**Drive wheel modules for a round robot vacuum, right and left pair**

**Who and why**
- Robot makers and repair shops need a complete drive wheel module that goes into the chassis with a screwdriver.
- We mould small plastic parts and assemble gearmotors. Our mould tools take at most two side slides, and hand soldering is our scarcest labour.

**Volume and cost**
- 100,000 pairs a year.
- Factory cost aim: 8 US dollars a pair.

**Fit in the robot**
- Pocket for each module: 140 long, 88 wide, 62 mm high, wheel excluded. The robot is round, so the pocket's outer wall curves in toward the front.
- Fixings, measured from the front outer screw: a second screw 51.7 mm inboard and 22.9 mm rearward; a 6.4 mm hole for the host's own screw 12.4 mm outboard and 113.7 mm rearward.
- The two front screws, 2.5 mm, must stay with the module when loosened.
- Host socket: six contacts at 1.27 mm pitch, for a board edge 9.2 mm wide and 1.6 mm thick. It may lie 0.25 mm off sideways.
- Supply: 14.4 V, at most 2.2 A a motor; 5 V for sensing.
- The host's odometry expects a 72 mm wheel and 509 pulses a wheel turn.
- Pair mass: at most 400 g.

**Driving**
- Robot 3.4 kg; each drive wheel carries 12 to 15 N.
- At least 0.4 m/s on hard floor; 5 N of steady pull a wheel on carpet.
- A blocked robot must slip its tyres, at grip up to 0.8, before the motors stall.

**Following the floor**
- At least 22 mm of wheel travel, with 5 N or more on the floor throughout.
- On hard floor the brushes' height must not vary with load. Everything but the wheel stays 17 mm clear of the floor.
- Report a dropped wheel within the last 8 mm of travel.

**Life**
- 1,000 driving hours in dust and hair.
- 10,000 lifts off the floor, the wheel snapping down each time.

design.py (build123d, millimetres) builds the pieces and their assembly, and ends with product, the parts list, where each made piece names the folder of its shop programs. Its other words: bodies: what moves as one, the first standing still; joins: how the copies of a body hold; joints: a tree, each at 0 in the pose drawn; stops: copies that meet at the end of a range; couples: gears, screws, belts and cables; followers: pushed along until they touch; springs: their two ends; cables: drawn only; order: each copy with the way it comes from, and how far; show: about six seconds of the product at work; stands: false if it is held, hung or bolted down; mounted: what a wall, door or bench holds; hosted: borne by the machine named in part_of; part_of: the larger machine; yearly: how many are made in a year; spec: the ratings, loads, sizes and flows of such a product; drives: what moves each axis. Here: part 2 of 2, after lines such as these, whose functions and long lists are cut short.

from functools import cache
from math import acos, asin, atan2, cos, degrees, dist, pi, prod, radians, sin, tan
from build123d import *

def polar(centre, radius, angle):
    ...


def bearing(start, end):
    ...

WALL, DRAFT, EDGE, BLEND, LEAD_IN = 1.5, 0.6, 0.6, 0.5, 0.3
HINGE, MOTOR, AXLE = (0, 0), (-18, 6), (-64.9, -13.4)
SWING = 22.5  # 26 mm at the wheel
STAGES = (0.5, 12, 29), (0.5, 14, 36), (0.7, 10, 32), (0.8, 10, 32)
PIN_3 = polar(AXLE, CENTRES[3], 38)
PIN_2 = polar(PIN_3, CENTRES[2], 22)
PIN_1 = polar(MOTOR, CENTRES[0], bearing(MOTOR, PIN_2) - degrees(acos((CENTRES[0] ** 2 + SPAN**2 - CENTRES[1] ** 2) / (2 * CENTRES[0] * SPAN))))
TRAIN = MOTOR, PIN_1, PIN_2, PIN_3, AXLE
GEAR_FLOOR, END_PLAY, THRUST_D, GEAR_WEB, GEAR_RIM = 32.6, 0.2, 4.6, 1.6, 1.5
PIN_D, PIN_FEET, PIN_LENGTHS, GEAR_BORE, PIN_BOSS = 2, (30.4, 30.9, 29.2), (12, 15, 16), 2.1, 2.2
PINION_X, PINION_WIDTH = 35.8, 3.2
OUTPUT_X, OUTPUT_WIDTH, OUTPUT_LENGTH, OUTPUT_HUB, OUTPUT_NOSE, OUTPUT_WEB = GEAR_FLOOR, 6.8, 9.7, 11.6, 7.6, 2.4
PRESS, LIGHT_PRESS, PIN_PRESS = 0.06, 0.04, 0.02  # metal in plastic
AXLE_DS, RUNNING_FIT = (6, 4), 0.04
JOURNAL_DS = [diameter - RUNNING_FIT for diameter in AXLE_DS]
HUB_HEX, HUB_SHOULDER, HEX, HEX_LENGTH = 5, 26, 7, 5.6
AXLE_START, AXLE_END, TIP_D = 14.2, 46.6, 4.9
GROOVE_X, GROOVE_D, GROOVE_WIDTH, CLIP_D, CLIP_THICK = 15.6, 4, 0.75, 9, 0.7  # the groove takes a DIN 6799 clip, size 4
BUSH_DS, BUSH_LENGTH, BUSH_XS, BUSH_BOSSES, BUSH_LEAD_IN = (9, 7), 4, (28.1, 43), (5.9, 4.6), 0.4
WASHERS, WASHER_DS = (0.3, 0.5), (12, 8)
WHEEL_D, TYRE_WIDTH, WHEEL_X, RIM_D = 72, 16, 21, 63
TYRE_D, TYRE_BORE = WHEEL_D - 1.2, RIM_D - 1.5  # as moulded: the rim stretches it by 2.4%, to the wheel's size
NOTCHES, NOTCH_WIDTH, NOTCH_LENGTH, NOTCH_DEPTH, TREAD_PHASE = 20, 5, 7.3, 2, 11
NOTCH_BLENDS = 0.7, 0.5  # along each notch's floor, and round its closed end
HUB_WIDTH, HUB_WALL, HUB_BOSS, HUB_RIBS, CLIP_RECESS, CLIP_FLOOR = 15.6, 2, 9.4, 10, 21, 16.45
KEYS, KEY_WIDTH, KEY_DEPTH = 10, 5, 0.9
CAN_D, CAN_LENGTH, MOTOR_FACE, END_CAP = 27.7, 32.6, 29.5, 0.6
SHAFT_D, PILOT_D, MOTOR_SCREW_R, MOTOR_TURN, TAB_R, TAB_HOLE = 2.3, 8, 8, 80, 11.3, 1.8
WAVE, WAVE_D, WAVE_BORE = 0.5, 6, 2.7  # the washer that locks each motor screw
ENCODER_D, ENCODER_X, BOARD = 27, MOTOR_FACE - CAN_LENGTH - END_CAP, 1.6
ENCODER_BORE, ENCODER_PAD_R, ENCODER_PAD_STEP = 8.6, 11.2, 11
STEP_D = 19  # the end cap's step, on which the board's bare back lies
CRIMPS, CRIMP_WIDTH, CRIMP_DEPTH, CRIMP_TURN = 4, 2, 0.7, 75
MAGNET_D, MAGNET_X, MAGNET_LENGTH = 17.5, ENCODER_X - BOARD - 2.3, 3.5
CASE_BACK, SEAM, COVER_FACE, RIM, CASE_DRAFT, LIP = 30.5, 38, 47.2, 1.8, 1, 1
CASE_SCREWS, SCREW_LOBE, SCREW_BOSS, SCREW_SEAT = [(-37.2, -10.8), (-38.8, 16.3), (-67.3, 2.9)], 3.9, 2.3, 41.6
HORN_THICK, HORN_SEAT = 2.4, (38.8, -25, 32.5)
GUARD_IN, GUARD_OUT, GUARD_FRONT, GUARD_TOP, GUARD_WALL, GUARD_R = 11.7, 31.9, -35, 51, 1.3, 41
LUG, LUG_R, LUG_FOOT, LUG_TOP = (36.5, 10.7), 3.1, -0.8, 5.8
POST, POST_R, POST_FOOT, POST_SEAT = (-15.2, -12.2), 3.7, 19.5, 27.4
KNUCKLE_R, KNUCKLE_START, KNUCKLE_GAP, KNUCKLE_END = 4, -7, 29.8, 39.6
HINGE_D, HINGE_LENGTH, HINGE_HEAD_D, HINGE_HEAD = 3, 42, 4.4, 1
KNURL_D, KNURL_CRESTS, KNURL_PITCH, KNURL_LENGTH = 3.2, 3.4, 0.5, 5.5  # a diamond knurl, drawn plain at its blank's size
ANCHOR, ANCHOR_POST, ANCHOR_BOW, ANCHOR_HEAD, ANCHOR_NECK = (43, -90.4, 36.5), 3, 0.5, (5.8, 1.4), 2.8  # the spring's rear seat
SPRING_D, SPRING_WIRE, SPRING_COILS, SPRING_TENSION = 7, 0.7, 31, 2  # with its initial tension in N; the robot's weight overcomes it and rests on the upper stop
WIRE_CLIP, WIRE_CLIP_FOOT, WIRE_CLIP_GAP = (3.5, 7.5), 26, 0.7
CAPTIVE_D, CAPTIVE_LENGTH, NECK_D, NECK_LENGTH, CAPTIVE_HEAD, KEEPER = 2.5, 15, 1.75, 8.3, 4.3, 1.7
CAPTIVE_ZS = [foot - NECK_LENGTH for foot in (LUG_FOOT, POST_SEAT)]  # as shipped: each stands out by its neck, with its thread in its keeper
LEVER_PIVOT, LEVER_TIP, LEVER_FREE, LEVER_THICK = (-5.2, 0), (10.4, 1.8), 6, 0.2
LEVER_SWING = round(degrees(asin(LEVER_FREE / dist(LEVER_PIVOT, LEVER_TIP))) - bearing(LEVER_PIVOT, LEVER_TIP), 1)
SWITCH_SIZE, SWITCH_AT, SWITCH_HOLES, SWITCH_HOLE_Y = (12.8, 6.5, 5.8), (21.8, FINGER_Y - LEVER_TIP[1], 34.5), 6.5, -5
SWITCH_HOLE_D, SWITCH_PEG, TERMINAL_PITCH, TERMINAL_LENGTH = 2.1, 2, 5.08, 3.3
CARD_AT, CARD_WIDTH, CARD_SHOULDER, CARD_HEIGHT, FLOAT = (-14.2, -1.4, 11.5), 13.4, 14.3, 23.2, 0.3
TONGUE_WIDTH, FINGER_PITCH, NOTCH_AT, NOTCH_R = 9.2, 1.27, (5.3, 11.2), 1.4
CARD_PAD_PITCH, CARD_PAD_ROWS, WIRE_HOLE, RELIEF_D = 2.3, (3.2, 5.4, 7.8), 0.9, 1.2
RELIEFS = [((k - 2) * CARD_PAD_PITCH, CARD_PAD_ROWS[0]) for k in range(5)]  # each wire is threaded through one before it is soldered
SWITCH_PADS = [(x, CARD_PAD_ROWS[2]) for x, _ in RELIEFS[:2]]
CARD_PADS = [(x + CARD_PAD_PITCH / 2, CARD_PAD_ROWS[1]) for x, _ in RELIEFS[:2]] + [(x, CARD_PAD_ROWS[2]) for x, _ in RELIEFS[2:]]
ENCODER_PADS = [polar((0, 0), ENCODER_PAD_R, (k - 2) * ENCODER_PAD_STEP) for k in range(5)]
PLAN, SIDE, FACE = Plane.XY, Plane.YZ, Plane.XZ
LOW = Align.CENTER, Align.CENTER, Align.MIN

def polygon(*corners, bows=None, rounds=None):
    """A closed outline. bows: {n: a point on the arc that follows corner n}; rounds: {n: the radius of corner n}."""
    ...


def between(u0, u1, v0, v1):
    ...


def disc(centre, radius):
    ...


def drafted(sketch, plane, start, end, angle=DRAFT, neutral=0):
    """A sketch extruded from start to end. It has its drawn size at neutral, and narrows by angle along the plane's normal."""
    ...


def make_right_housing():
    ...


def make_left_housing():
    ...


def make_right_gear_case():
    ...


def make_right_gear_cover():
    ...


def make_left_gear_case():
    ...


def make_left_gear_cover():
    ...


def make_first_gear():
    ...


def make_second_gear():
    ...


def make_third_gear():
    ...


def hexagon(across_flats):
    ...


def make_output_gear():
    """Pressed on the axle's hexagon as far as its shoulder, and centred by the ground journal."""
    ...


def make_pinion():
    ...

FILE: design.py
def make_axle():
    """Its z is the module's x."""
    tip, groove, (inner, outer) = TIP_D / 2, GROOVE_D / 2, (diameter / 2 for diameter in JOURNAL_DS)
    with BuildPart() as axle:
        with BuildSketch(FACE):
            add(polygon(
                (0, AXLE_START), (tip - LEAD_IN, AXLE_START), (tip, AXLE_START + LEAD_IN),
                (tip, GROOVE_X), (groove, GROOVE_X), (groove, GROOVE_X + GROOVE_WIDTH), (tip, GROOVE_X + GROOVE_WIDTH),
                (tip, HUB_SHOULDER), (inner, HUB_SHOULDER), (inner, OUTPUT_X), (outer, OUTPUT_X),
                (outer, AXLE_END - LEAD_IN), (outer - LEAD_IN, AXLE_END), (0, AXLE_END),
            ))  # fmt: skip
        revolve(axis=Axis.Z)
        extrude(PLAN.offset(CLIP_FLOOR + LEAD_IN) * hexagon(HUB_HEX), HUB_SHOULDER - CLIP_FLOOR - LEAD_IN)
        extrude(PLAN.offset(OUTPUT_X) * hexagon(HEX), HEX_LENGTH)
    return axle.part


# ---------------------------------------------------------------- Wheel, about its middle plane; +z faces the gearbox


def staggered(count, radius, width, depth, start, end, lean=0, blend=0.4, end_blend=0):
    """Blocks that reach in from a radius, in two rows half a pitch apart, from start to end on each side of the middle plane."""
    half = width / 2
    block = polygon((radius - depth, -half + lean), (radius + 1, -half - lean), (radius + 1, half + lean), (radius - depth, half - lean), rounds={0: blend, 3: blend})
    with BuildPart() as blocks:
        for way in (1, -1):
            row = drafted(block, PLAN, *sorted((way * start, way * end)), -way * CASE_DRAFT, way * start)
            if end_blend:
                row = row.fillet(end_blend, row.edges().group_by(Axis.Z)[0 if way > 0 else -1].sort_by(Axis.X)[:-1])
            with PolarLocations(0, count, 0 if way > 0 else 180 / count):
                add(row)
    return blocks.part


def make_tyre():
    half = TYRE_WIDTH / 2
    with BuildPart() as tyre:
        Cylinder(TYRE_D / 2, TYRE_WIDTH)
        fillet(tyre.edges().filter_by(GeomType.CIRCLE), 0.5)
        Cylinder(TYRE_BORE / 2, TYRE_WIDTH, mode=Mode.SUBTRACT)
        add(staggered(NOTCHES, TYRE_D / 2, NOTCH_WIDTH, NOTCH_DEPTH, half - NOTCH_LENGTH, half + 1, 0.25, *NOTCH_BLENDS), mode=Mode.SUBTRACT)
        add(staggered(KEYS, TYRE_BORE / 2, KEY_WIDTH, KEY_DEPTH, 0, HUB_WIDTH / 2))
    return tyre.part


def make_hub():
    half, rim, floor, boss = HUB_WIDTH / 2, RIM_D / 2, CLIP_FLOOR - WHEEL_X, HUB_SHOULDER - WHEEL_X
    web, lean = HUB_WALL - half, half * tan(radians(DRAFT))
    recess_r, skirt = CLIP_RECESS / 2, BUSH_BOSSES[0] + 0.9
    with BuildPart() as hub:
        # Face, rim, boss, and the skirt that laps over the gearbox's boss
        with BuildSketch(FACE):
            add(polygon(
                (0, -half), (rim - lean, -half), (rim, 0), (rim - lean, half),
                (rim - 2.1, half), (rim - 2.4, web), (recess_r + 2.6, web), (recess_r + 1.8, floor + HUB_WALL),
                (skirt + 1.4, floor + HUB_WALL), (skirt + 1.2, half), (skirt + 0.1, half), (skirt - 0.1, floor + HUB_WALL),
                (HUB_BOSS / 2 + 0.1, floor + HUB_WALL), (HUB_BOSS / 2, boss), (0, boss),
            ))  # fmt: skip
        revolve(axis=Axis.Z)
        rib = drafted(between(skirt + 0.7, rim - 1.5, -0.6, 0.6), PLAN, web - 0.1, 1, neutral=web)
        with PolarLocations(0, HUB_RIBS, 90 / HUB_RIBS):
            add(rib)
        revolve(FACE * polygon((0, floor), (recess_r - 0.5, floor), (recess_r, -half), (0, -half)), Axis.Z, mode=Mode.SUBTRACT)  # room to slide the clip on
        add(staggered(KEYS, rim, KEY_WIDTH, KEY_DEPTH, 0, half + 1), mode=Mode.SUBTRACT)
        extrude(PLAN.offset(floor) * hexagon(HUB_HEX - LIGHT_PRESS), boss - floor, mode=Mode.SUBTRACT)
        chamfer(hub.faces().filter_by(Axis.Z).sort_by_distance((HUB_BOSS / 2 - 1, 0, boss))[0].inner_wires()[0].edges(), LEAD_IN)
    return hub.part


# ---------------------------------------------------------------- Hinge pin, spring and boards


def make_hinge_pin():
    """The head's underside is at z = 0."""
    with BuildPart() as pin:
        Cylinder(HINGE_D / 2, HINGE_LENGTH, align=LOW)
        chamfer(pin.edges().sort_by(Axis.Z)[-1], LEAD_IN)
        Cylinder(KNURL_D / 2, KNURL_LENGTH, align=LOW)
        extrude(disc((0, 0), HINGE_HEAD_D / 2), -HINGE_HEAD)
        fillet(pin.edges().sort_by(Axis.Z)[0], LEAD_IN)
    return pin.part


SPRING_ENDS = (HORN_SEAT[0], HORN_SEAT[1] + SPRING_WIRE / 2, HORN_SEAT[2]), (ANCHOR[0], ANCHOR[1] - SPRING_WIRE / 4, ANCHOR[2])
SPRING_WAY = Vector(SPRING_ENDS[1]) - Vector(SPRING_ENDS[0])
SPRING_FITTED = round(SPRING_WAY.length, 1)


def make_spring():
    with BuildPart() as spring:
        Cylinder(SPRING_D / 2, SPRING_FITTED, align=LOW)
        Cylinder(SPRING_D / 2 - SPRING_WIRE, SPRING_FITTED, align=LOW, mode=Mode.SUBTRACT)
    return spring.part


def card_outline():
    half, tongue = CARD_WIDTH / 2, TONGUE_WIDTH / 2
    with BuildSketch() as outline:
        side = [(half, 0), (half, CARD_SHOULDER), (tongue, CARD_SHOULDER), (tongue, CARD_HEIGHT - 0.5), (tongue - 0.5, CARD_HEIGHT)]
        add(polygon(*side, *[(-x, y) for x, y in reversed(side)], rounds={2: 1, 7: 1}))
        with Locations((half, NOTCH_AT[1]), (-half, NOTCH_AT[1])):
            SlotCenterToCenter(2 * (half - NOTCH_AT[0]), 2 * NOTCH_R, mode=Mode.SUBTRACT)
    return outline.sketch


def make_connector_card():
    with BuildPart() as card:
        extrude(card_outline(), BOARD)
        with Locations(*CARD_PADS, *SWITCH_PADS):
            Hole(WIRE_HOLE / 2)
        with Locations(*RELIEFS):
            Hole(RELIEF_D / 2)
    return card.part


def make_encoder_board():
    """All its copper is on the magnet's side, and the wires are soldered on pads there: its back is bare laminate."""
    with BuildPart() as board:
        Cylinder(ENCODER_D / 2, BOARD, align=LOW)
        Hole(ENCODER_BORE / 2)
        with Locations((0, TAB_R), (0, -TAB_R)):
            Hole(TAB_HOLE / 2)
    return board.part


# ---------------------------------------------------------------- Bought parts


def make_motor():
    """A 365-size can with its face at z = 0: a bore for the 2.3 shaft, an 8 pilot and two M2.5 holes 16 apart."""
    back = -CAN_LENGTH - END_CAP
    with BuildPart() as motor:
        extrude(disc((0, 0), CAN_D / 2), -CAN_LENGTH)
        fillet(motor.edges().sort_by(Axis.Z)[-1], 1)
        with Locations((0, 0, -CAN_LENGTH)), PolarLocations(CAN_D / 2, CRIMPS, CRIMP_TURN):
            Box(2 * CRIMP_DEPTH, CRIMP_WIDTH, 2 * CRIMP_DEPTH, mode=Mode.SUBTRACT)
        extrude(disc((0, 0), STEP_D / 2), back)
        extrude(PLAN.offset(back - 1.5) * disc((0, 0), PILOT_D / 2), 3.8 - back)
        with Locations((TAB_R, 0, back - 3), (-TAB_R, 0, back - 3)):
            Box(0.4, 1.6, 3 + END_CAP, align=LOW)
        extrude(PLAN.offset(-4) * disc((0, 0), 9.8), -26, mode=Mode.SUBTRACT)
        Hole(SHAFT_D / 2 + 0.03)
        with Locations((MOTOR_SCREW_R, 0), (-MOTOR_SCREW_R, 0)):
            Hole(1.25, 3.5)
    return motor.part


def make_rotor():
    start = MAGNET_X - MAGNET_LENGTH - MOTOR_FACE
    with BuildPart() as rotor:
        extrude(PLAN.offset(start) * disc((0, 0), SHAFT_D / 2), PINION_X + PINION_WIDTH - MOTOR_FACE - start)
        for radius, top, length in ((2.5, -4.1, 25.8), (9.4, -6, 18)):  # commutator and armature
            extrude(PLAN.offset(top) * disc((0, 0), radius), -length)
    return rotor.part


def make_magnet():
    with BuildPart() as magnet:
        Cylinder(MAGNET_D / 2, 2, align=LOW)
        Cylinder(3, MAGNET_LENGTH, align=LOW)
        Hole((SHAFT_D - 0.03) / 2)
    return magnet.part


def make_switch():
    """The lever lies over its face at y = 0."""
    length, height, thick = SWITCH_SIZE
    with BuildPart() as switch:
        extrude(between(-length / 2, length / 2, 0, -height), thick / 2, both=True)
        with Locations(*[(k * TERMINAL_PITCH, -height - TERMINAL_LENGTH / 2) for k in (-1, 0, 1)]):
            Box(0.5, TERMINAL_LENGTH, 1.6)
        with Locations((SWITCH_HOLES / 2, SWITCH_HOLE_Y), (-SWITCH_HOLES / 2, SWITCH_HOLE_Y)):
            Hole(SWITCH_HOLE_D / 2)
        with Locations(LEVER_PIVOT):
            Cylinder(0.5, 3.2, mode=Mode.SUBTRACT)
    return switch.part


def make_switch_lever():
    (root, _), (tip, high) = LEVER_PIVOT, LEVER_TIP
    with BuildPart() as lever:
        with BuildSketch():
            add(polygon((root, 0.44 - LEVER_THICK), (tip, high - LEVER_THICK), (tip, high), (root, 0.44)))
            add(disc(LEVER_PIVOT, 0.45))
        extrude(amount=1.5, both=True)
    return lever.part


def pan_screw(diameter, length, head, height, point=0):
    """A cross-recessed pan head at z = 0, with its shank toward -z."""
    r = diameter / 2
    tip = [(r, point - length), (0.2, -length)] if point else [(r, 0.3 - length), (r - 0.3, -length)]
    with BuildPart() as screw:
        revolve(FACE * polygon((0, height), (head / 2, height), (head / 2, 0), (r, 0), *tip, (0, -length), rounds={1: 0.55 * height}), Axis.Z)
        for turn in (0, 90):
            extrude(FACE.rotated((0, 0, turn)) * polygon((-0.28 * head, height), (0.28 * head, height), (0.08 * head, 0.3 * height), (-0.08 * head, 0.3 * height)), 0.25, both=True, mode=Mode.SUBTRACT)
    return screw.part


def make_motor_screw():
    return pan_screw(2.5, 6, 5, 2.1)


def make_cover_screw():
    return pan_screw(2.2, 9.5, 4.2, 1.83, 1.76)


def make_switch_screw():
    return pan_screw(2, 12, 3.8, 1.66, 1.6)


def make_captive_screw():
    with BuildPart() as screw:
        add(pan_screw(CAPTIVE_D, CAPTIVE_LENGTH, CAPTIVE_HEAD, 1.7))
        with BuildSketch():
            Circle(CAPTIVE_D)
            Circle(NECK_D / 2, mode=Mode.SUBTRACT)
        extrude(amount=-NECK_LENGTH, mode=Mode.SUBTRACT)
    return screw.part


def dowel(length):
    with BuildPart() as pin:
        Cylinder(PIN_D / 2, length, align=LOW)
        chamfer(pin.edges().filter_by(GeomType.CIRCLE), 0.2)
    return pin.part


def make_short_gear_pin():
    return dowel(PIN_LENGTHS[0])


def make_middle_gear_pin():
    return dowel(PIN_LENGTHS[1])


def make_long_gear_pin():
    return dowel(PIN_LENGTHS[2])


def ring(bore, diameter, length, bevel=0):
    with BuildPart() as piece:
        Cylinder(diameter / 2, length, align=LOW)
        Hole(bore / 2)
        if bevel:
            chamfer(piece.edges().filter_by(GeomType.CIRCLE), bevel)
    return piece.part


def make_wave_washer():
    return ring(WAVE_BORE, WAVE_D, WAVE)


def make_wheel_washer():
    return ring(AXLE_DS[0] + 0.06, WASHER_DS[0], WASHERS[0])


def make_thrust_washer():
    return ring(AXLE_DS[1] + 0.06, WASHER_DS[1], WASHERS[1])


def make_wheel_bush():
    return ring(AXLE_DS[0], BUSH_DS[0], BUSH_LENGTH, LEAD_IN)


def make_bush():
    return ring(AXLE_DS[1], BUSH_DS[1], BUSH_LENGTH, LEAD_IN)


def make_e_clip():
    r, jaw = CLIP_D / 2, 0.42 * GROOVE_D
    with BuildPart() as clip:
        with BuildSketch():
            Circle(r)
            Circle(GROOVE_D / 2, mode=Mode.SUBTRACT)
            add(polygon((0, -jaw), (0, jaw), (-1.2, jaw), (-r - 0.2, jaw + 0.4), (-r - 0.2, -jaw - 0.4), (-1.2, -jaw)), mode=Mode.SUBTRACT)
        extrude(amount=CLIP_THICK)
    return clip.part


# ---------------------------------------------------------------- Places

RIGHT, LEFT = 1, -1
HANDS = RIGHT, LEFT
POSE = {
    RIGHT: Pos(0, 0, GUARD_TOP) * Rot(0, 180, 0),
    LEFT: Pos(9.5, -73.2, 107.4) * Rot(6.2, -4.3, -3.3) * Plane((0, 0, 0), x_dir=(-1, 0, 0), z_dir=(0, 1, 0)).location,
}


def spot(hand, x, y, z):
    return list((POSE[hand] * Pos(hand * x, y, z)).position)


def way(hand, x, y, z):
    return list((Vector(spot(hand, x, y, z)) - Vector(spot(hand, 0, 0, 0))).normalized())


def seat(hand, point, x_dir, z_dir):
    return Plane(spot(hand, *point), x_dir=way(hand, *x_dir), z_dir=way(hand, *z_dir)).location


def across(hand, centre, x, turn=0, facing=1):
    """The place of a round piece on one of the axes, with its z outboard or, facing -1, inboard."""
    return seat(hand, (x, *centre), (0, *polar((0, 0), 1, turn)), (facing, 0, 0))


def gear_turns():
    """The angle of each shaft, from the motor to the axle, at which its teeth are in mesh."""
    turns = [TREAD_PHASE]
    for stage in (3, 2, 1, 0):
        _, small, large = STAGES[stage]
        line = bearing(TRAIN[stage + 1], TRAIN[stage])
        turns.insert(0, line + 180 + 180 / small + (line - turns[0]) * large / small)
    return turns


TURNS = gear_turns()
wheel_place = lambda hand, x: across(hand, AXLE, x, TURNS[4])
card_place = lambda hand: seat(hand, CARD_AT, (-hand, 0, 0), (0, 1, 0))
encoder_place = lambda hand: across(hand, MOTOR, ENCODER_X, MOTOR_TURN - 90, -1)
switch_place = lambda hand: seat(hand, SWITCH_AT, (1, 0, 0), (0, 0, hand))
spring_place = lambda hand: seat(hand, SPRING_ENDS[0], SPRING_WAY.cross(Vector(0, 0, 1)), SPRING_WAY)
upward = lambda hand, x, y, z: seat(hand, (x, y, z), (1, 0, 0), (0, 0, -1))

if __name__ == "__main__":
    first, second, third, output, pinion, axle = make_first_gear(), make_second_gear(), make_third_gear(), make_output_gear(), make_pinion(), make_axle()
    bush, hub, tyre, hinge_pin, spring, card, encoder = make_bush(), make_hub(), make_tyre(), make_hinge_pin(), make_spring(), make_connector_card(), make_encoder_board()
    motor, rotor, magnet, switch, lever = make_motor(), make_rotor(), make_magnet(), make_switch(), make_switch_lever()
    motor_screw, cover_screw, switch_screw, captive_screw = make_motor_screw(), make_cover_screw(), make_switch_screw(), make_captive_screw()
    wave_washer, wheel_washer, washer, wheel_bush, clip = make_wave_washer(), make_wheel_washer(), make_thrust_washer(), make_wheel_bush(), make_e_clip()
    short_pin, middle_pin, long_pin = make_short_gear_pin(), make_middle_gear_pin(), make_long_gear_pin()
    assembly = Compound(children=[
        POSE[RIGHT] * make_right_housing(),  # Right housing-1
        POSE[LEFT] * make_left_housing(),  # Left housing-1
        POSE[RIGHT] * make_right_gear_case(),  # Right gear case-1
        POSE[LEFT] * make_left_gear_case(),  # Left gear case-1
        POSE[RIGHT] * make_right_gear_cover(),  # Right gear cover-1
        POSE[LEFT] * make_left_gear_cover(),  # Left gear cover-1
        *[across(hand, HINGE, KNUCKLE_START + HINGE_HEAD) * hinge_pin for hand in HANDS],  # Hinge pin
        *[spring_place(hand) * spring for hand in HANDS],  # Spring
        *[across(hand, MOTOR, MOTOR_FACE, MOTOR_TURN) * motor for hand in HANDS],  # Motor
        *[across(hand, MOTOR, MOTOR_FACE) * rotor for hand in HANDS],  # Rotor
        *[across(hand, polar(MOTOR, MOTOR_SCREW_R, MOTOR_TURN + turn), CASE_BACK + WALL + WAVE) * motor_screw for hand in HANDS for turn in (0, 180)],  # Motor screw
        *[across(hand, polar(MOTOR, MOTOR_SCREW_R, MOTOR_TURN + turn), CASE_BACK + WALL) * wave_washer for hand in HANDS for turn in (0, 180)],  # Wave washer
        *[encoder_place(hand) * encoder for hand in HANDS],  # Encoder board
        *[across(hand, MOTOR, MAGNET_X, facing=-1) * magnet for hand in HANDS],  # Magnet
        *[across(hand, MOTOR, PINION_X + PINION_WIDTH, TURNS[0], -1) * pinion for hand in HANDS],  # Pinion
        *[across(hand, PIN_1, GEAR_FLOOR, TURNS[1]) * first for hand in HANDS],  # First gear
        *[across(hand, PIN_2, GEAR_FLOOR, TURNS[2]) * second for hand in HANDS],  # Second gear
        *[across(hand, PIN_3, GEAR_FLOOR, TURNS[3]) * third for hand in HANDS],  # Third gear
        *[across(hand, PIN_1, PIN_FEET[0]) * short_pin for hand in HANDS],  # Short gear pin
        *[across(hand, PIN_2, PIN_FEET[1]) * middle_pin for hand in HANDS],  # Middle gear pin
        *[across(hand, PIN_3, PIN_FEET[2]) * long_pin for hand in HANDS],  # Long gear pin
        *[wheel_place(hand, OUTPUT_X) * output for hand in HANDS],  # Output gear
        *[wheel_place(hand, 0) * axle for hand in HANDS],  # Axle
        *[across(hand, AXLE, BUSH_XS[0]) * wheel_bush for hand in HANDS],  # Wheel bush
        *[across(hand, AXLE, BUSH_XS[1]) * bush for hand in HANDS],  # Bush
        *[across(hand, AXLE, BUSH_XS[0] + BUSH_LENGTH) * wheel_washer for hand in HANDS],  # Wheel washer
        *[across(hand, AXLE, BUSH_XS[1] - WASHERS[1]) * washer for hand in HANDS],  # Thrust washer
        *[across(hand, centre, SCREW_SEAT) * cover_screw for hand in HANDS for centre in CASE_SCREWS],  # Cover screw
        *[wheel_place(hand, WHEEL_X) * hub for hand in HANDS],  # Hub
        *[wheel_place(hand, WHEEL_X) * tyre for hand in HANDS],  # Tyre
        *[wheel_place(hand, GROOVE_X + 0.03) * clip for hand in HANDS],  # E-clip
        *[switch_place(hand) * switch for hand in HANDS],  # Switch
        *[switch_place(hand) * lever for hand in HANDS],  # Switch lever
        *[upward(hand, SWITCH_AT[0] + SWITCH_HOLES / 2, SWITCH_AT[1] + SWITCH_HOLE_Y, SWITCH_AT[2] - SWITCH_SIZE[2] / 2) * switch_screw for hand in HANDS],  # Switch screw
        *[card_place(hand) * card for hand in HANDS],  # Connector card
        *[upward(hand, *centre, z) * captive_screw for hand in HANDS for centre, z in zip((LUG, POST), CAPTIVE_ZS)],  # Captive screw
    ])


# ---------------------------------------------------------------- Product

SIDES = {RIGHT: "right", LEFT: "left"}
PINS = "Short gear pin", "Middle gear pin", "Long gear pin"
WIRE_D, SWITCH_WIRE_D = 0.95, 0.8
WIRE_COLOURS = "light grey", "#1f9a78", "white", "black", "#d0342c"  # ground, pulses, 5 V, motor -, motor +


def one(name, hand):
    """The copy of a piece in that module; a handed piece has the side in its name."""
    return f"{SIDES[hand].title()} {name}-1" if name.islower() else f"{name}-{HANDS.index(hand) + 1}"


def several(name, hand, count):
    return [f"{name}-{HANDS.index(hand) * count + n + 1}" for n in range(count)]


def module_bodies(hand):
    side, of = SIDES[hand], lambda *names: [one(name, hand) for name in names]
    many = [copy for name, count in (("Motor screw", 2), ("Wave washer", 2), ("Cover screw", 3)) for copy in several(name, hand, count)]
    return {
        f"{side} arm": of("gear case", "gear cover", "Motor", "Encoder board", "Wheel bush", "Bush", "Wheel washer", "Thrust washer", *PINS) + many,
        f"{side} wheel": of("Axle", "Output gear", "Hub", "Tyre", "E-clip"),
        f"{side} third gear": of("Third gear"),
        f"{side} second gear": of("Second gear"),
        f"{side} first gear": of("First gear"),
        f"{side} rotor": of("Rotor", "Pinion", "Magnet"),
        f"{side} lever": of("Switch lever"),
    }


def module_joins(hand):
    of = lambda name: one(name, hand)
    return [
        [of("Hinge pin"), of("housing"), "press"],
        [of("Connector card"), of("housing"), "snap"],
        [of("Pinion"), of("Rotor"), "press"],
        [of("Magnet"), of("Rotor"), "press"],
        [of("Encoder board"), of("Motor"), "solder"],
        *[[of(pin), of("gear case"), "press"] for pin in PINS],  # a light press; the cover's blind holes carry the far ends and shut them in
        [of("Wheel bush"), of("gear case"), "press"],
        [of("Bush"), of("gear cover"), "press"],
        [of("Output gear"), of("Axle"), "press"],
        [of("Hub"), of("Axle"), "press"],
        [of("Tyre"), of("Hub"), "press"],  # stretched over the rim, its keys in the pockets; drawn unstretched
        [of("E-clip"), of("Axle"), "snap"],
    ]


SHAFTS = "rotor", "first gear", "second gear", "third gear", "wheel"
GEARS = "Pinion", "First gear", "Second gear", "Third gear", "Output gear"


def module_joints(hand):
    """A positive arm angle pushes the wheel into the housing; a positive wheel angle drives forward."""
    side, axis = SIDES[hand], way(hand, -hand, 0, 0)
    return [
        {"name": f"{side} arm", "type": "hinge", "on": "housings", "moves": f"{side} arm", "at": spot(hand, KNUCKLE_GAP / 2, *HINGE), "axis": axis, "range": [0, SWING]},
        *[{"name": f"{side} {shaft}", "type": "hinge", "on": f"{side} arm", "moves": f"{side} {shaft}", "at": spot(hand, SEAM, *centre), "axis": axis} for shaft, centre in zip(SHAFTS, TRAIN)],
        # The switch's own spring keeps its lever on the finger, and closes its contact about 4 mm before the wheel is fully down
        {"name": f"{side} lever", "type": "hinge", "on": "housings", "moves": f"{side} lever", "at": spot(hand, SWITCH_AT[0] + LEVER_PIVOT[0], *SWITCH_AT[1:]), "axis": way(hand, 0, 0, hand), "range": [0, LEVER_SWING]},
    ]


def module_couples(hand):
    side = SIDES[hand]
    return [
        {"follows": f"{side} {SHAFTS[n]}", "drive": f"{side} {SHAFTS[n + 1]}", "ratio": -large / small, "between": [one(GEARS[n], hand), one(GEARS[n + 1], hand)]}
        for n, (_, small, large) in reversed(list(enumerate(STAGES)))
    ]


def module_wires(hand):
    """Five wires come through the card's relief holes, loop under it and cross the hinge close to its axis; two more run under the roof to the switch."""
    arm, face = f"{SIDES[hand]} arm", CARD_AT[1] + BOARD
    fixed = lambda point, heading: ["housings", spot(hand, *point), way(hand, *heading)]
    on_card = lambda pad: (CARD_AT[0] - hand * pad[0], face, CARD_AT[2] + pad[1])
    wires = []
    for n, (pad, relief, end, colour) in enumerate(zip(CARD_PADS, RELIEFS, ENCODER_PADS, WIRE_COLOURS)):
        (pad_x, _, pad_z), (x, y, z) = on_card(pad), on_card(relief)
        rank = 2 - hand * (n - 2)  # from the inboard edge
        loop = -18.6 + 1.05 * rank
        target = list((encoder_place(hand) * Pos(*end, BOARD)).position)
        wires.append({"d": WIRE_D, "finish": f"{colour} plastic", "through": [
            fixed((pad_x, CARD_AT[1], pad_z), (0, -1, 0)),
            fixed((x, CARD_AT[1], z), (0, 1, 0)),
            fixed((x, y, z), (0, 1, 0)),
            fixed((loop, 4.2 + 0.4 * rank, 10.3), (0, 0, -1)),
            fixed((-13.5 + 0.5 * rank, -1.5, 3.6 + 0.5 * rank), (0.45, -0.85, -0.2)),
            [arm, target, way(hand, 1, 0, 0)],
        ]})  # fmt: skip
    for n, pad in enumerate(SWITCH_PADS):
        x, _, z = on_card(pad)
        gap = on_card(((SWITCH_PADS[0][0] + SWITCH_PADS[1][0]) / 2, 0))[0]
        tip = SWITCH_AT[0] - n * TERMINAL_PITCH, SWITCH_AT[1] - SWITCH_SIZE[1] - TERMINAL_LENGTH + 1, SWITCH_AT[2] - 0.8
        apart = n * (SWITCH_WIRE_D + 0.05)
        wires.append({"d": SWITCH_WIRE_D, "finish": "#8a4a3c plastic", "through": [
            fixed((x, face + SWITCH_WIRE_D / 2, z), (0, 0.15, -1)),
            fixed((gap, face + 0.55 + apart, CARD_AT[2] + 1.3), (0, 0, -1)),
            fixed(((gap - 17.8) / 2, -2.6, 9.4 - apart), (-0.15 * (1 + hand), -1, 0)),
            fixed((-19.9, -12, 15.5 - apart), (0, -0.8, 0.6)),
            fixed((-15, -19.8, 21.5 - apart), (0.65, -0.6, 0.45)),
            fixed((-3, -27.7, 28.6 - apart), (1, -0.2, 0.15)),
            fixed((sum(WIRE_CLIP) / 2, -28.2, 29 - apart), (1, 0, 0)),
            fixed((11 - n, -28.4, 29 - apart), (1, -0.1, 0)),
            fixed(tip, (0.3, 0, 1)),
        ]})  # fmt: skip
    return wires


def module_order(hand):
    side, of, some = SIDES[hand], lambda name: one(name, hand), lambda name, count: several(name, hand, count)
    put = lambda copies, heading, travel: {"put": [copies] if isinstance(copies, str) else copies, "from": way(hand, *heading), "travel": travel}
    group = lambda name, first, *steps: {"group": f"{side} {name}", "steps": [{"put": first}, *steps]}
    outboard, inboard, below = (1, 0, 0), (-1, 0, 0), (0, 0, -1)
    card_edge = spot(hand, CARD_AT[0] + CARD_WIDTH / 2, *CARD_AT[1:])
    # Switch and encoder board get their leads on the bench, and a bead of hot-melt over the board's five takes the bending off its pads.
    # The free ends are threaded and soldered to the card last, outside the housing.
    return group(
        "module", [of("housing")],
        put([of("Switch"), of("Switch lever")], below, 45),  # its two leads are pressed into the clip
        put(of("Switch screw"), below, 50),
        group(
            "arm", [of("gear case")],
            put(of("Wheel bush"), outboard, 15),
            put([of(pin) for pin in PINS], outboard, 20),
            group("motor", [of("Motor"), of("Rotor")], put(of("Pinion"), outboard, 10), put(of("Encoder board"), inboard, 15), put(of("Magnet"), inboard, 10)),
            put(f"@{side} motor", inboard, 45),
            put(some("Wave washer", 2), outboard, 20),
            put(some("Motor screw", 2), outboard, 20),
            put(of("Wheel washer"), outboard, 15),
            group("axle", [of("Axle")], put(of("Output gear"), outboard, 20)),
            put(f"@{side} axle", outboard, 35),
            # Pins, thrust faces and all teeth are greased as the gears go in: 0.6 g of plastic-safe synthetic PTFE grease, NLGI 2
            put(of("Second gear"), outboard, 20),
            put(of("First gear"), outboard, 20),
            put(of("Third gear"), outboard, 20),
            put(of("Thrust washer"), outboard, 15),
            group("cover", [of("gear cover")], put(of("Bush"), inboard, 15)),
            put(f"@{side} cover", outboard, 20),
            put(some("Cover screw", 3), outboard, 20),
            group("wheel", [of("Hub")], put(of("Tyre"), outboard, 20)),
            put(f"@{side} wheel", inboard, 45),
            {"put": [of("E-clip")], "path": [[5.4 * v for v in way(hand, 0, *polar((0, 0), 1, TURNS[4]))], [10 * v for v in way(hand, *inboard)]]},
        ),
        # The arm goes in half raised, so that its finger misses the free switch lever: up behind the knuckles, then forward between them
        {"put": [f"@{side} arm"], "turn": {"at": spot(hand, 0, *HINGE), "axis": way(hand, -hand, 0, 0), "angle": 12}, "path": [[4.6 * v for v in way(hand, 0, -3, -3.5)], [60 * v for v in way(hand, *below)]]},
        put(of("Hinge pin"), inboard, 60),
        # Slid in through the hatch at its free length and hung on the horn, it is pulled straight back and dropped over its open post
        {"put": [of("Spring")], "path": [[2 * v for v in way(hand, 0, 0, 1)], [90 * v for v in way(hand, *SPRING_WAY)]]},
        # The card's outer edge goes under the stiff barb, and it is swung in past the springy one
        {"put": [of("Connector card")], "turn": {"at": card_edge, "axis": way(hand, 0, 0, -hand), "angle": 14}, "path": [[1.5 * v for v in way(hand, -1, 0.25, 0)], [15 * v for v in way(hand, -0.25, 1, 0)]]},
        put(some("Captive screw", 2), below, 40),
    )  # fmt: skip


def made(folder, material, finish, **more):
    return {"folder": folder, "material": material, "finish": finish, **more}


MOTOR_RPM, MOTOR_STALL, STALL_AMPS = 8500, 28, 2  # free speed, and mNm and current at stall, on 14.4 V
MOTOR_NAME = f"brushed DC motor 365, 27.7 x 32.6, double shaft, 14.4 V, {MOTOR_RPM} rpm, {STALL_AMPS} A and {MOTOR_STALL} mNm at stall"
SWITCH_NAME = "subminiature microswitch with long spring lever, 12.8 x 5.8 x 6.5, 30 V 0.1 A"
RATIO = prod(large / small for _, small, large in STAGES)
STALL = round(MOTOR_STALL / 1000 * RATIO * 0.65, 2)  # N m at the wheel, through the train at 65%
TOP_SPEED = round(0.92 * MOTOR_RPM * 6 / RATIO)  # degrees a second on a hard floor, 0.46 m/s; at the rated torque it keeps 0.40 m/s
WHEEL_LOAD = 15  # N, each wheel's share of a 3.4 kg robot

product = {
    "name": "Robot vacuum drive wheel modules, right and left",
    "yearly": 100000,
    "part_of": "robot vacuum cleaner",
    "stands": False,
    "mounted": [one("housing", hand) for hand in HANDS],
    "pieces": {
        **{f"{side.title()} {name}": made(f"{side} {name}".replace(" ", "_"), "ABS", "#17171b plastic") for side in SIDES.values() for name in ("housing", "gear case", "gear cover")},
        "First gear": made("first_gear", "PA6", "ivory plastic"),
        "Second gear": made("second_gear", "acetal (POM)", "white plastic"),
        "Third gear": made("third_gear", "PA6-GF30", "ivory plastic"),
        "Output gear": made("output_gear", "acetal (POM)", "white plastic"),
        "Pinion": made("pinion", "brass C360", "brass"),
        "Axle": made("axle", "bolt steel 23MnB4", "zinc steel"),
        "Hub": made("hub", "PA6-GF30", "#1d1e22 plastic"),
        "Tyre": made("tyre", "rubber NBR", "#2b2f36 rubber"),
        "Hinge pin": made("hinge_pin", "cold-heading steel C10C", "zinc steel"),

        "Spring": made("spring", "spring steel", "steel"),
        "Connector card": made("connector_card", "FR4", "#1f9a68 plastic"),
        "Encoder board": made("encoder_board", "FR4", "#4f9a50 plastic"),
        "Motor": {"bought": MOTOR_NAME, "material": "steel", "finish": "zinc steel", "grams": 42, "threads": [{"male": False, "d": 2.5, "pitch": 0.45, "from": [x, 0, 0], "to": [x, 0, -3.5]} for x in (MOTOR_SCREW_R, -MOTOR_SCREW_R)]},
        "Rotor": {"bought": MOTOR_NAME, "material": "steel", "finish": "steel", "grams": 18},
        "Magnet": {"bought": "encoder magnet, bonded ferrite, 16 poles, 17.5 x 2 with hub, for a 2.3 shaft", "material": "bonded ferrite", "finish": "#38322f plastic", "grams": 1.9},
        "Switch": {"bought": SWITCH_NAME, "material": "PBT", "finish": "black plastic", "grams": 0.6},
        "Switch lever": {"bought": SWITCH_NAME, "material": "stainless steel 304", "finish": "stainless steel", "grams": 0.09},
        # The keeper bears no load: driven home, the neck turns freely in it and all 6.7 mm of thread hold in the host. It is drawn still
        "Captive screw": {"bought": "captive thread-forming pan head screw 2.5 x 15, necked, yellow plated", "material": "steel", "finish": "brass", "grams": 0.55, "hosted": True, "threads": [{"male": True, "d": CAPTIVE_D, "pitch": -0.8, "from": [0, 0, -NECK_LENGTH], "to": [0, 0, -CAPTIVE_LENGTH]}]},
        "Motor screw": {"bought": "ISO7045 M2.5x6"},
        "Wave washer": {"bought": "DIN137 M2.5"},
        "Cover screw": {"bought": "TAPPING 2.2x9.5"},
        "Switch screw": {"bought": "TAPPING 2x12"},
        **{pin: {"bought": f"hardened and ground dowel pin ISO 8734 {PIN_D}x{length}, 58 HRC", "material": "bearing steel 100Cr6", "finish": "steel", "grams": round(0.0246 * length, 2)} for pin, length in zip(PINS, PIN_LENGTHS)},
        "Wheel bush": {"bought": "oil-filled sintered bronze bush ISO 2795 6x9x4", "material": "sintered bronze", "finish": "bronze", "grams": 0.93},
        "Bush": {"bought": "oil-filled sintered bronze bush ISO 2795 4x7x4", "material": "sintered bronze", "finish": "bronze", "grams": 0.68},
        "Wheel washer": {"bought": "shim ring DIN 988 6x12x0.3", "material": "steel", "finish": "steel", "grams": 0.2},
        "Thrust washer": {"bought": "shim ring DIN 988 4x8x0.5", "material": "steel", "finish": "steel", "grams": 0.15},
        "E-clip": {"bought": f"DIN6799 {GROOVE_D}"},
    },
    "bodies": {"housings": [one("housing", hand) for hand in HANDS], **module_bodies(RIGHT), **module_bodies(LEFT)},
    "joins": module_joins(RIGHT) + module_joins(LEFT),
    "joints": module_joints(RIGHT) + module_joints(LEFT),
    "couples": module_couples(RIGHT) + module_couples(LEFT),
    "stops": [{"joint": f"{SIDES[hand]} arm", "at": end, "between": [one("gear case", hand), one("housing", hand)]} for hand in HANDS for end in (0, SWING)],
    "followers": [{"joint": f"{SIDES[hand]} lever", "between": [one("Switch lever", hand), one("gear case", hand)], "toward": 1} for hand in HANDS],
    "springs": [{"copy": one("Spring", hand), "from": [f"{SIDES[hand]} arm", spot(hand, *SPRING_ENDS[0])], "to": ["housings", spot(hand, *SPRING_ENDS[1])]} for hand in HANDS],
    "drives": [{"joint": f"{SIDES[hand]} wheel", "by": [one("Motor", hand), one("Rotor", hand)], "rated": round(STALL / 5, 2), "peak": STALL, "speed": TOP_SPEED, "brake": False} for hand in HANDS],
    # Each module is fed through its card's six fingers; the host holds the battery, its protection and the drivers, and cuts the drive on a lift or a stall.
    # 14.4 V, 2 A at stall, from the host's H-bridge: a finger on each face of the card for each lead, then red and black wires, through the encoder board to the motor's tabs.
    # 5 V, 5 mA, from the host: white and grey wires to the Hall latch; its pulses return on the green wire.
    # Drop switch: two brown wires, from the host's input to ground.
    "cables": module_wires(RIGHT) + module_wires(LEFT),
    "order": [module_order(RIGHT), {"put": ["@right module"]}, module_order(LEFT), {"put": ["@left module"], "from": [1, 0, 0.2], "travel": 120}],
    "show": [
        {"move": {"right arm": SWING, "left arm": SWING}, "seconds": 1},
        {"move": {"right wheel": 720, "left wheel": 720}, "seconds": 1.5, "steady": True},
        {"move": {"right wheel": 1080, "left wheel": 360}, "seconds": 1, "steady": True},
        {"move": {"right arm": SWING / 2, "right wheel": 1440, "left wheel": 720}, "seconds": 0.8, "steady": True},
        {"move": {"right arm": SWING, "left arm": SWING / 2, "right wheel": 1800, "left wheel": 1080}, "seconds": 0.8, "steady": True},
        {"move": {"right arm": 0, "left arm": 0}, "seconds": 1},
    ],
    "spec": {
        "grams": 360,
        "volts": 14.4,
        "loads": [
            *[{"joint": f"{SIDES[hand]} arm", "newton_metres": round(WHEEL_LOAD * dist(HINGE, AXLE) / 1000, 2)} for hand in HANDS],
            *[{"joint": f"{SIDES[hand]} wheel", "newton_metres": STALL} for hand in HANDS],
        ],
    },
}
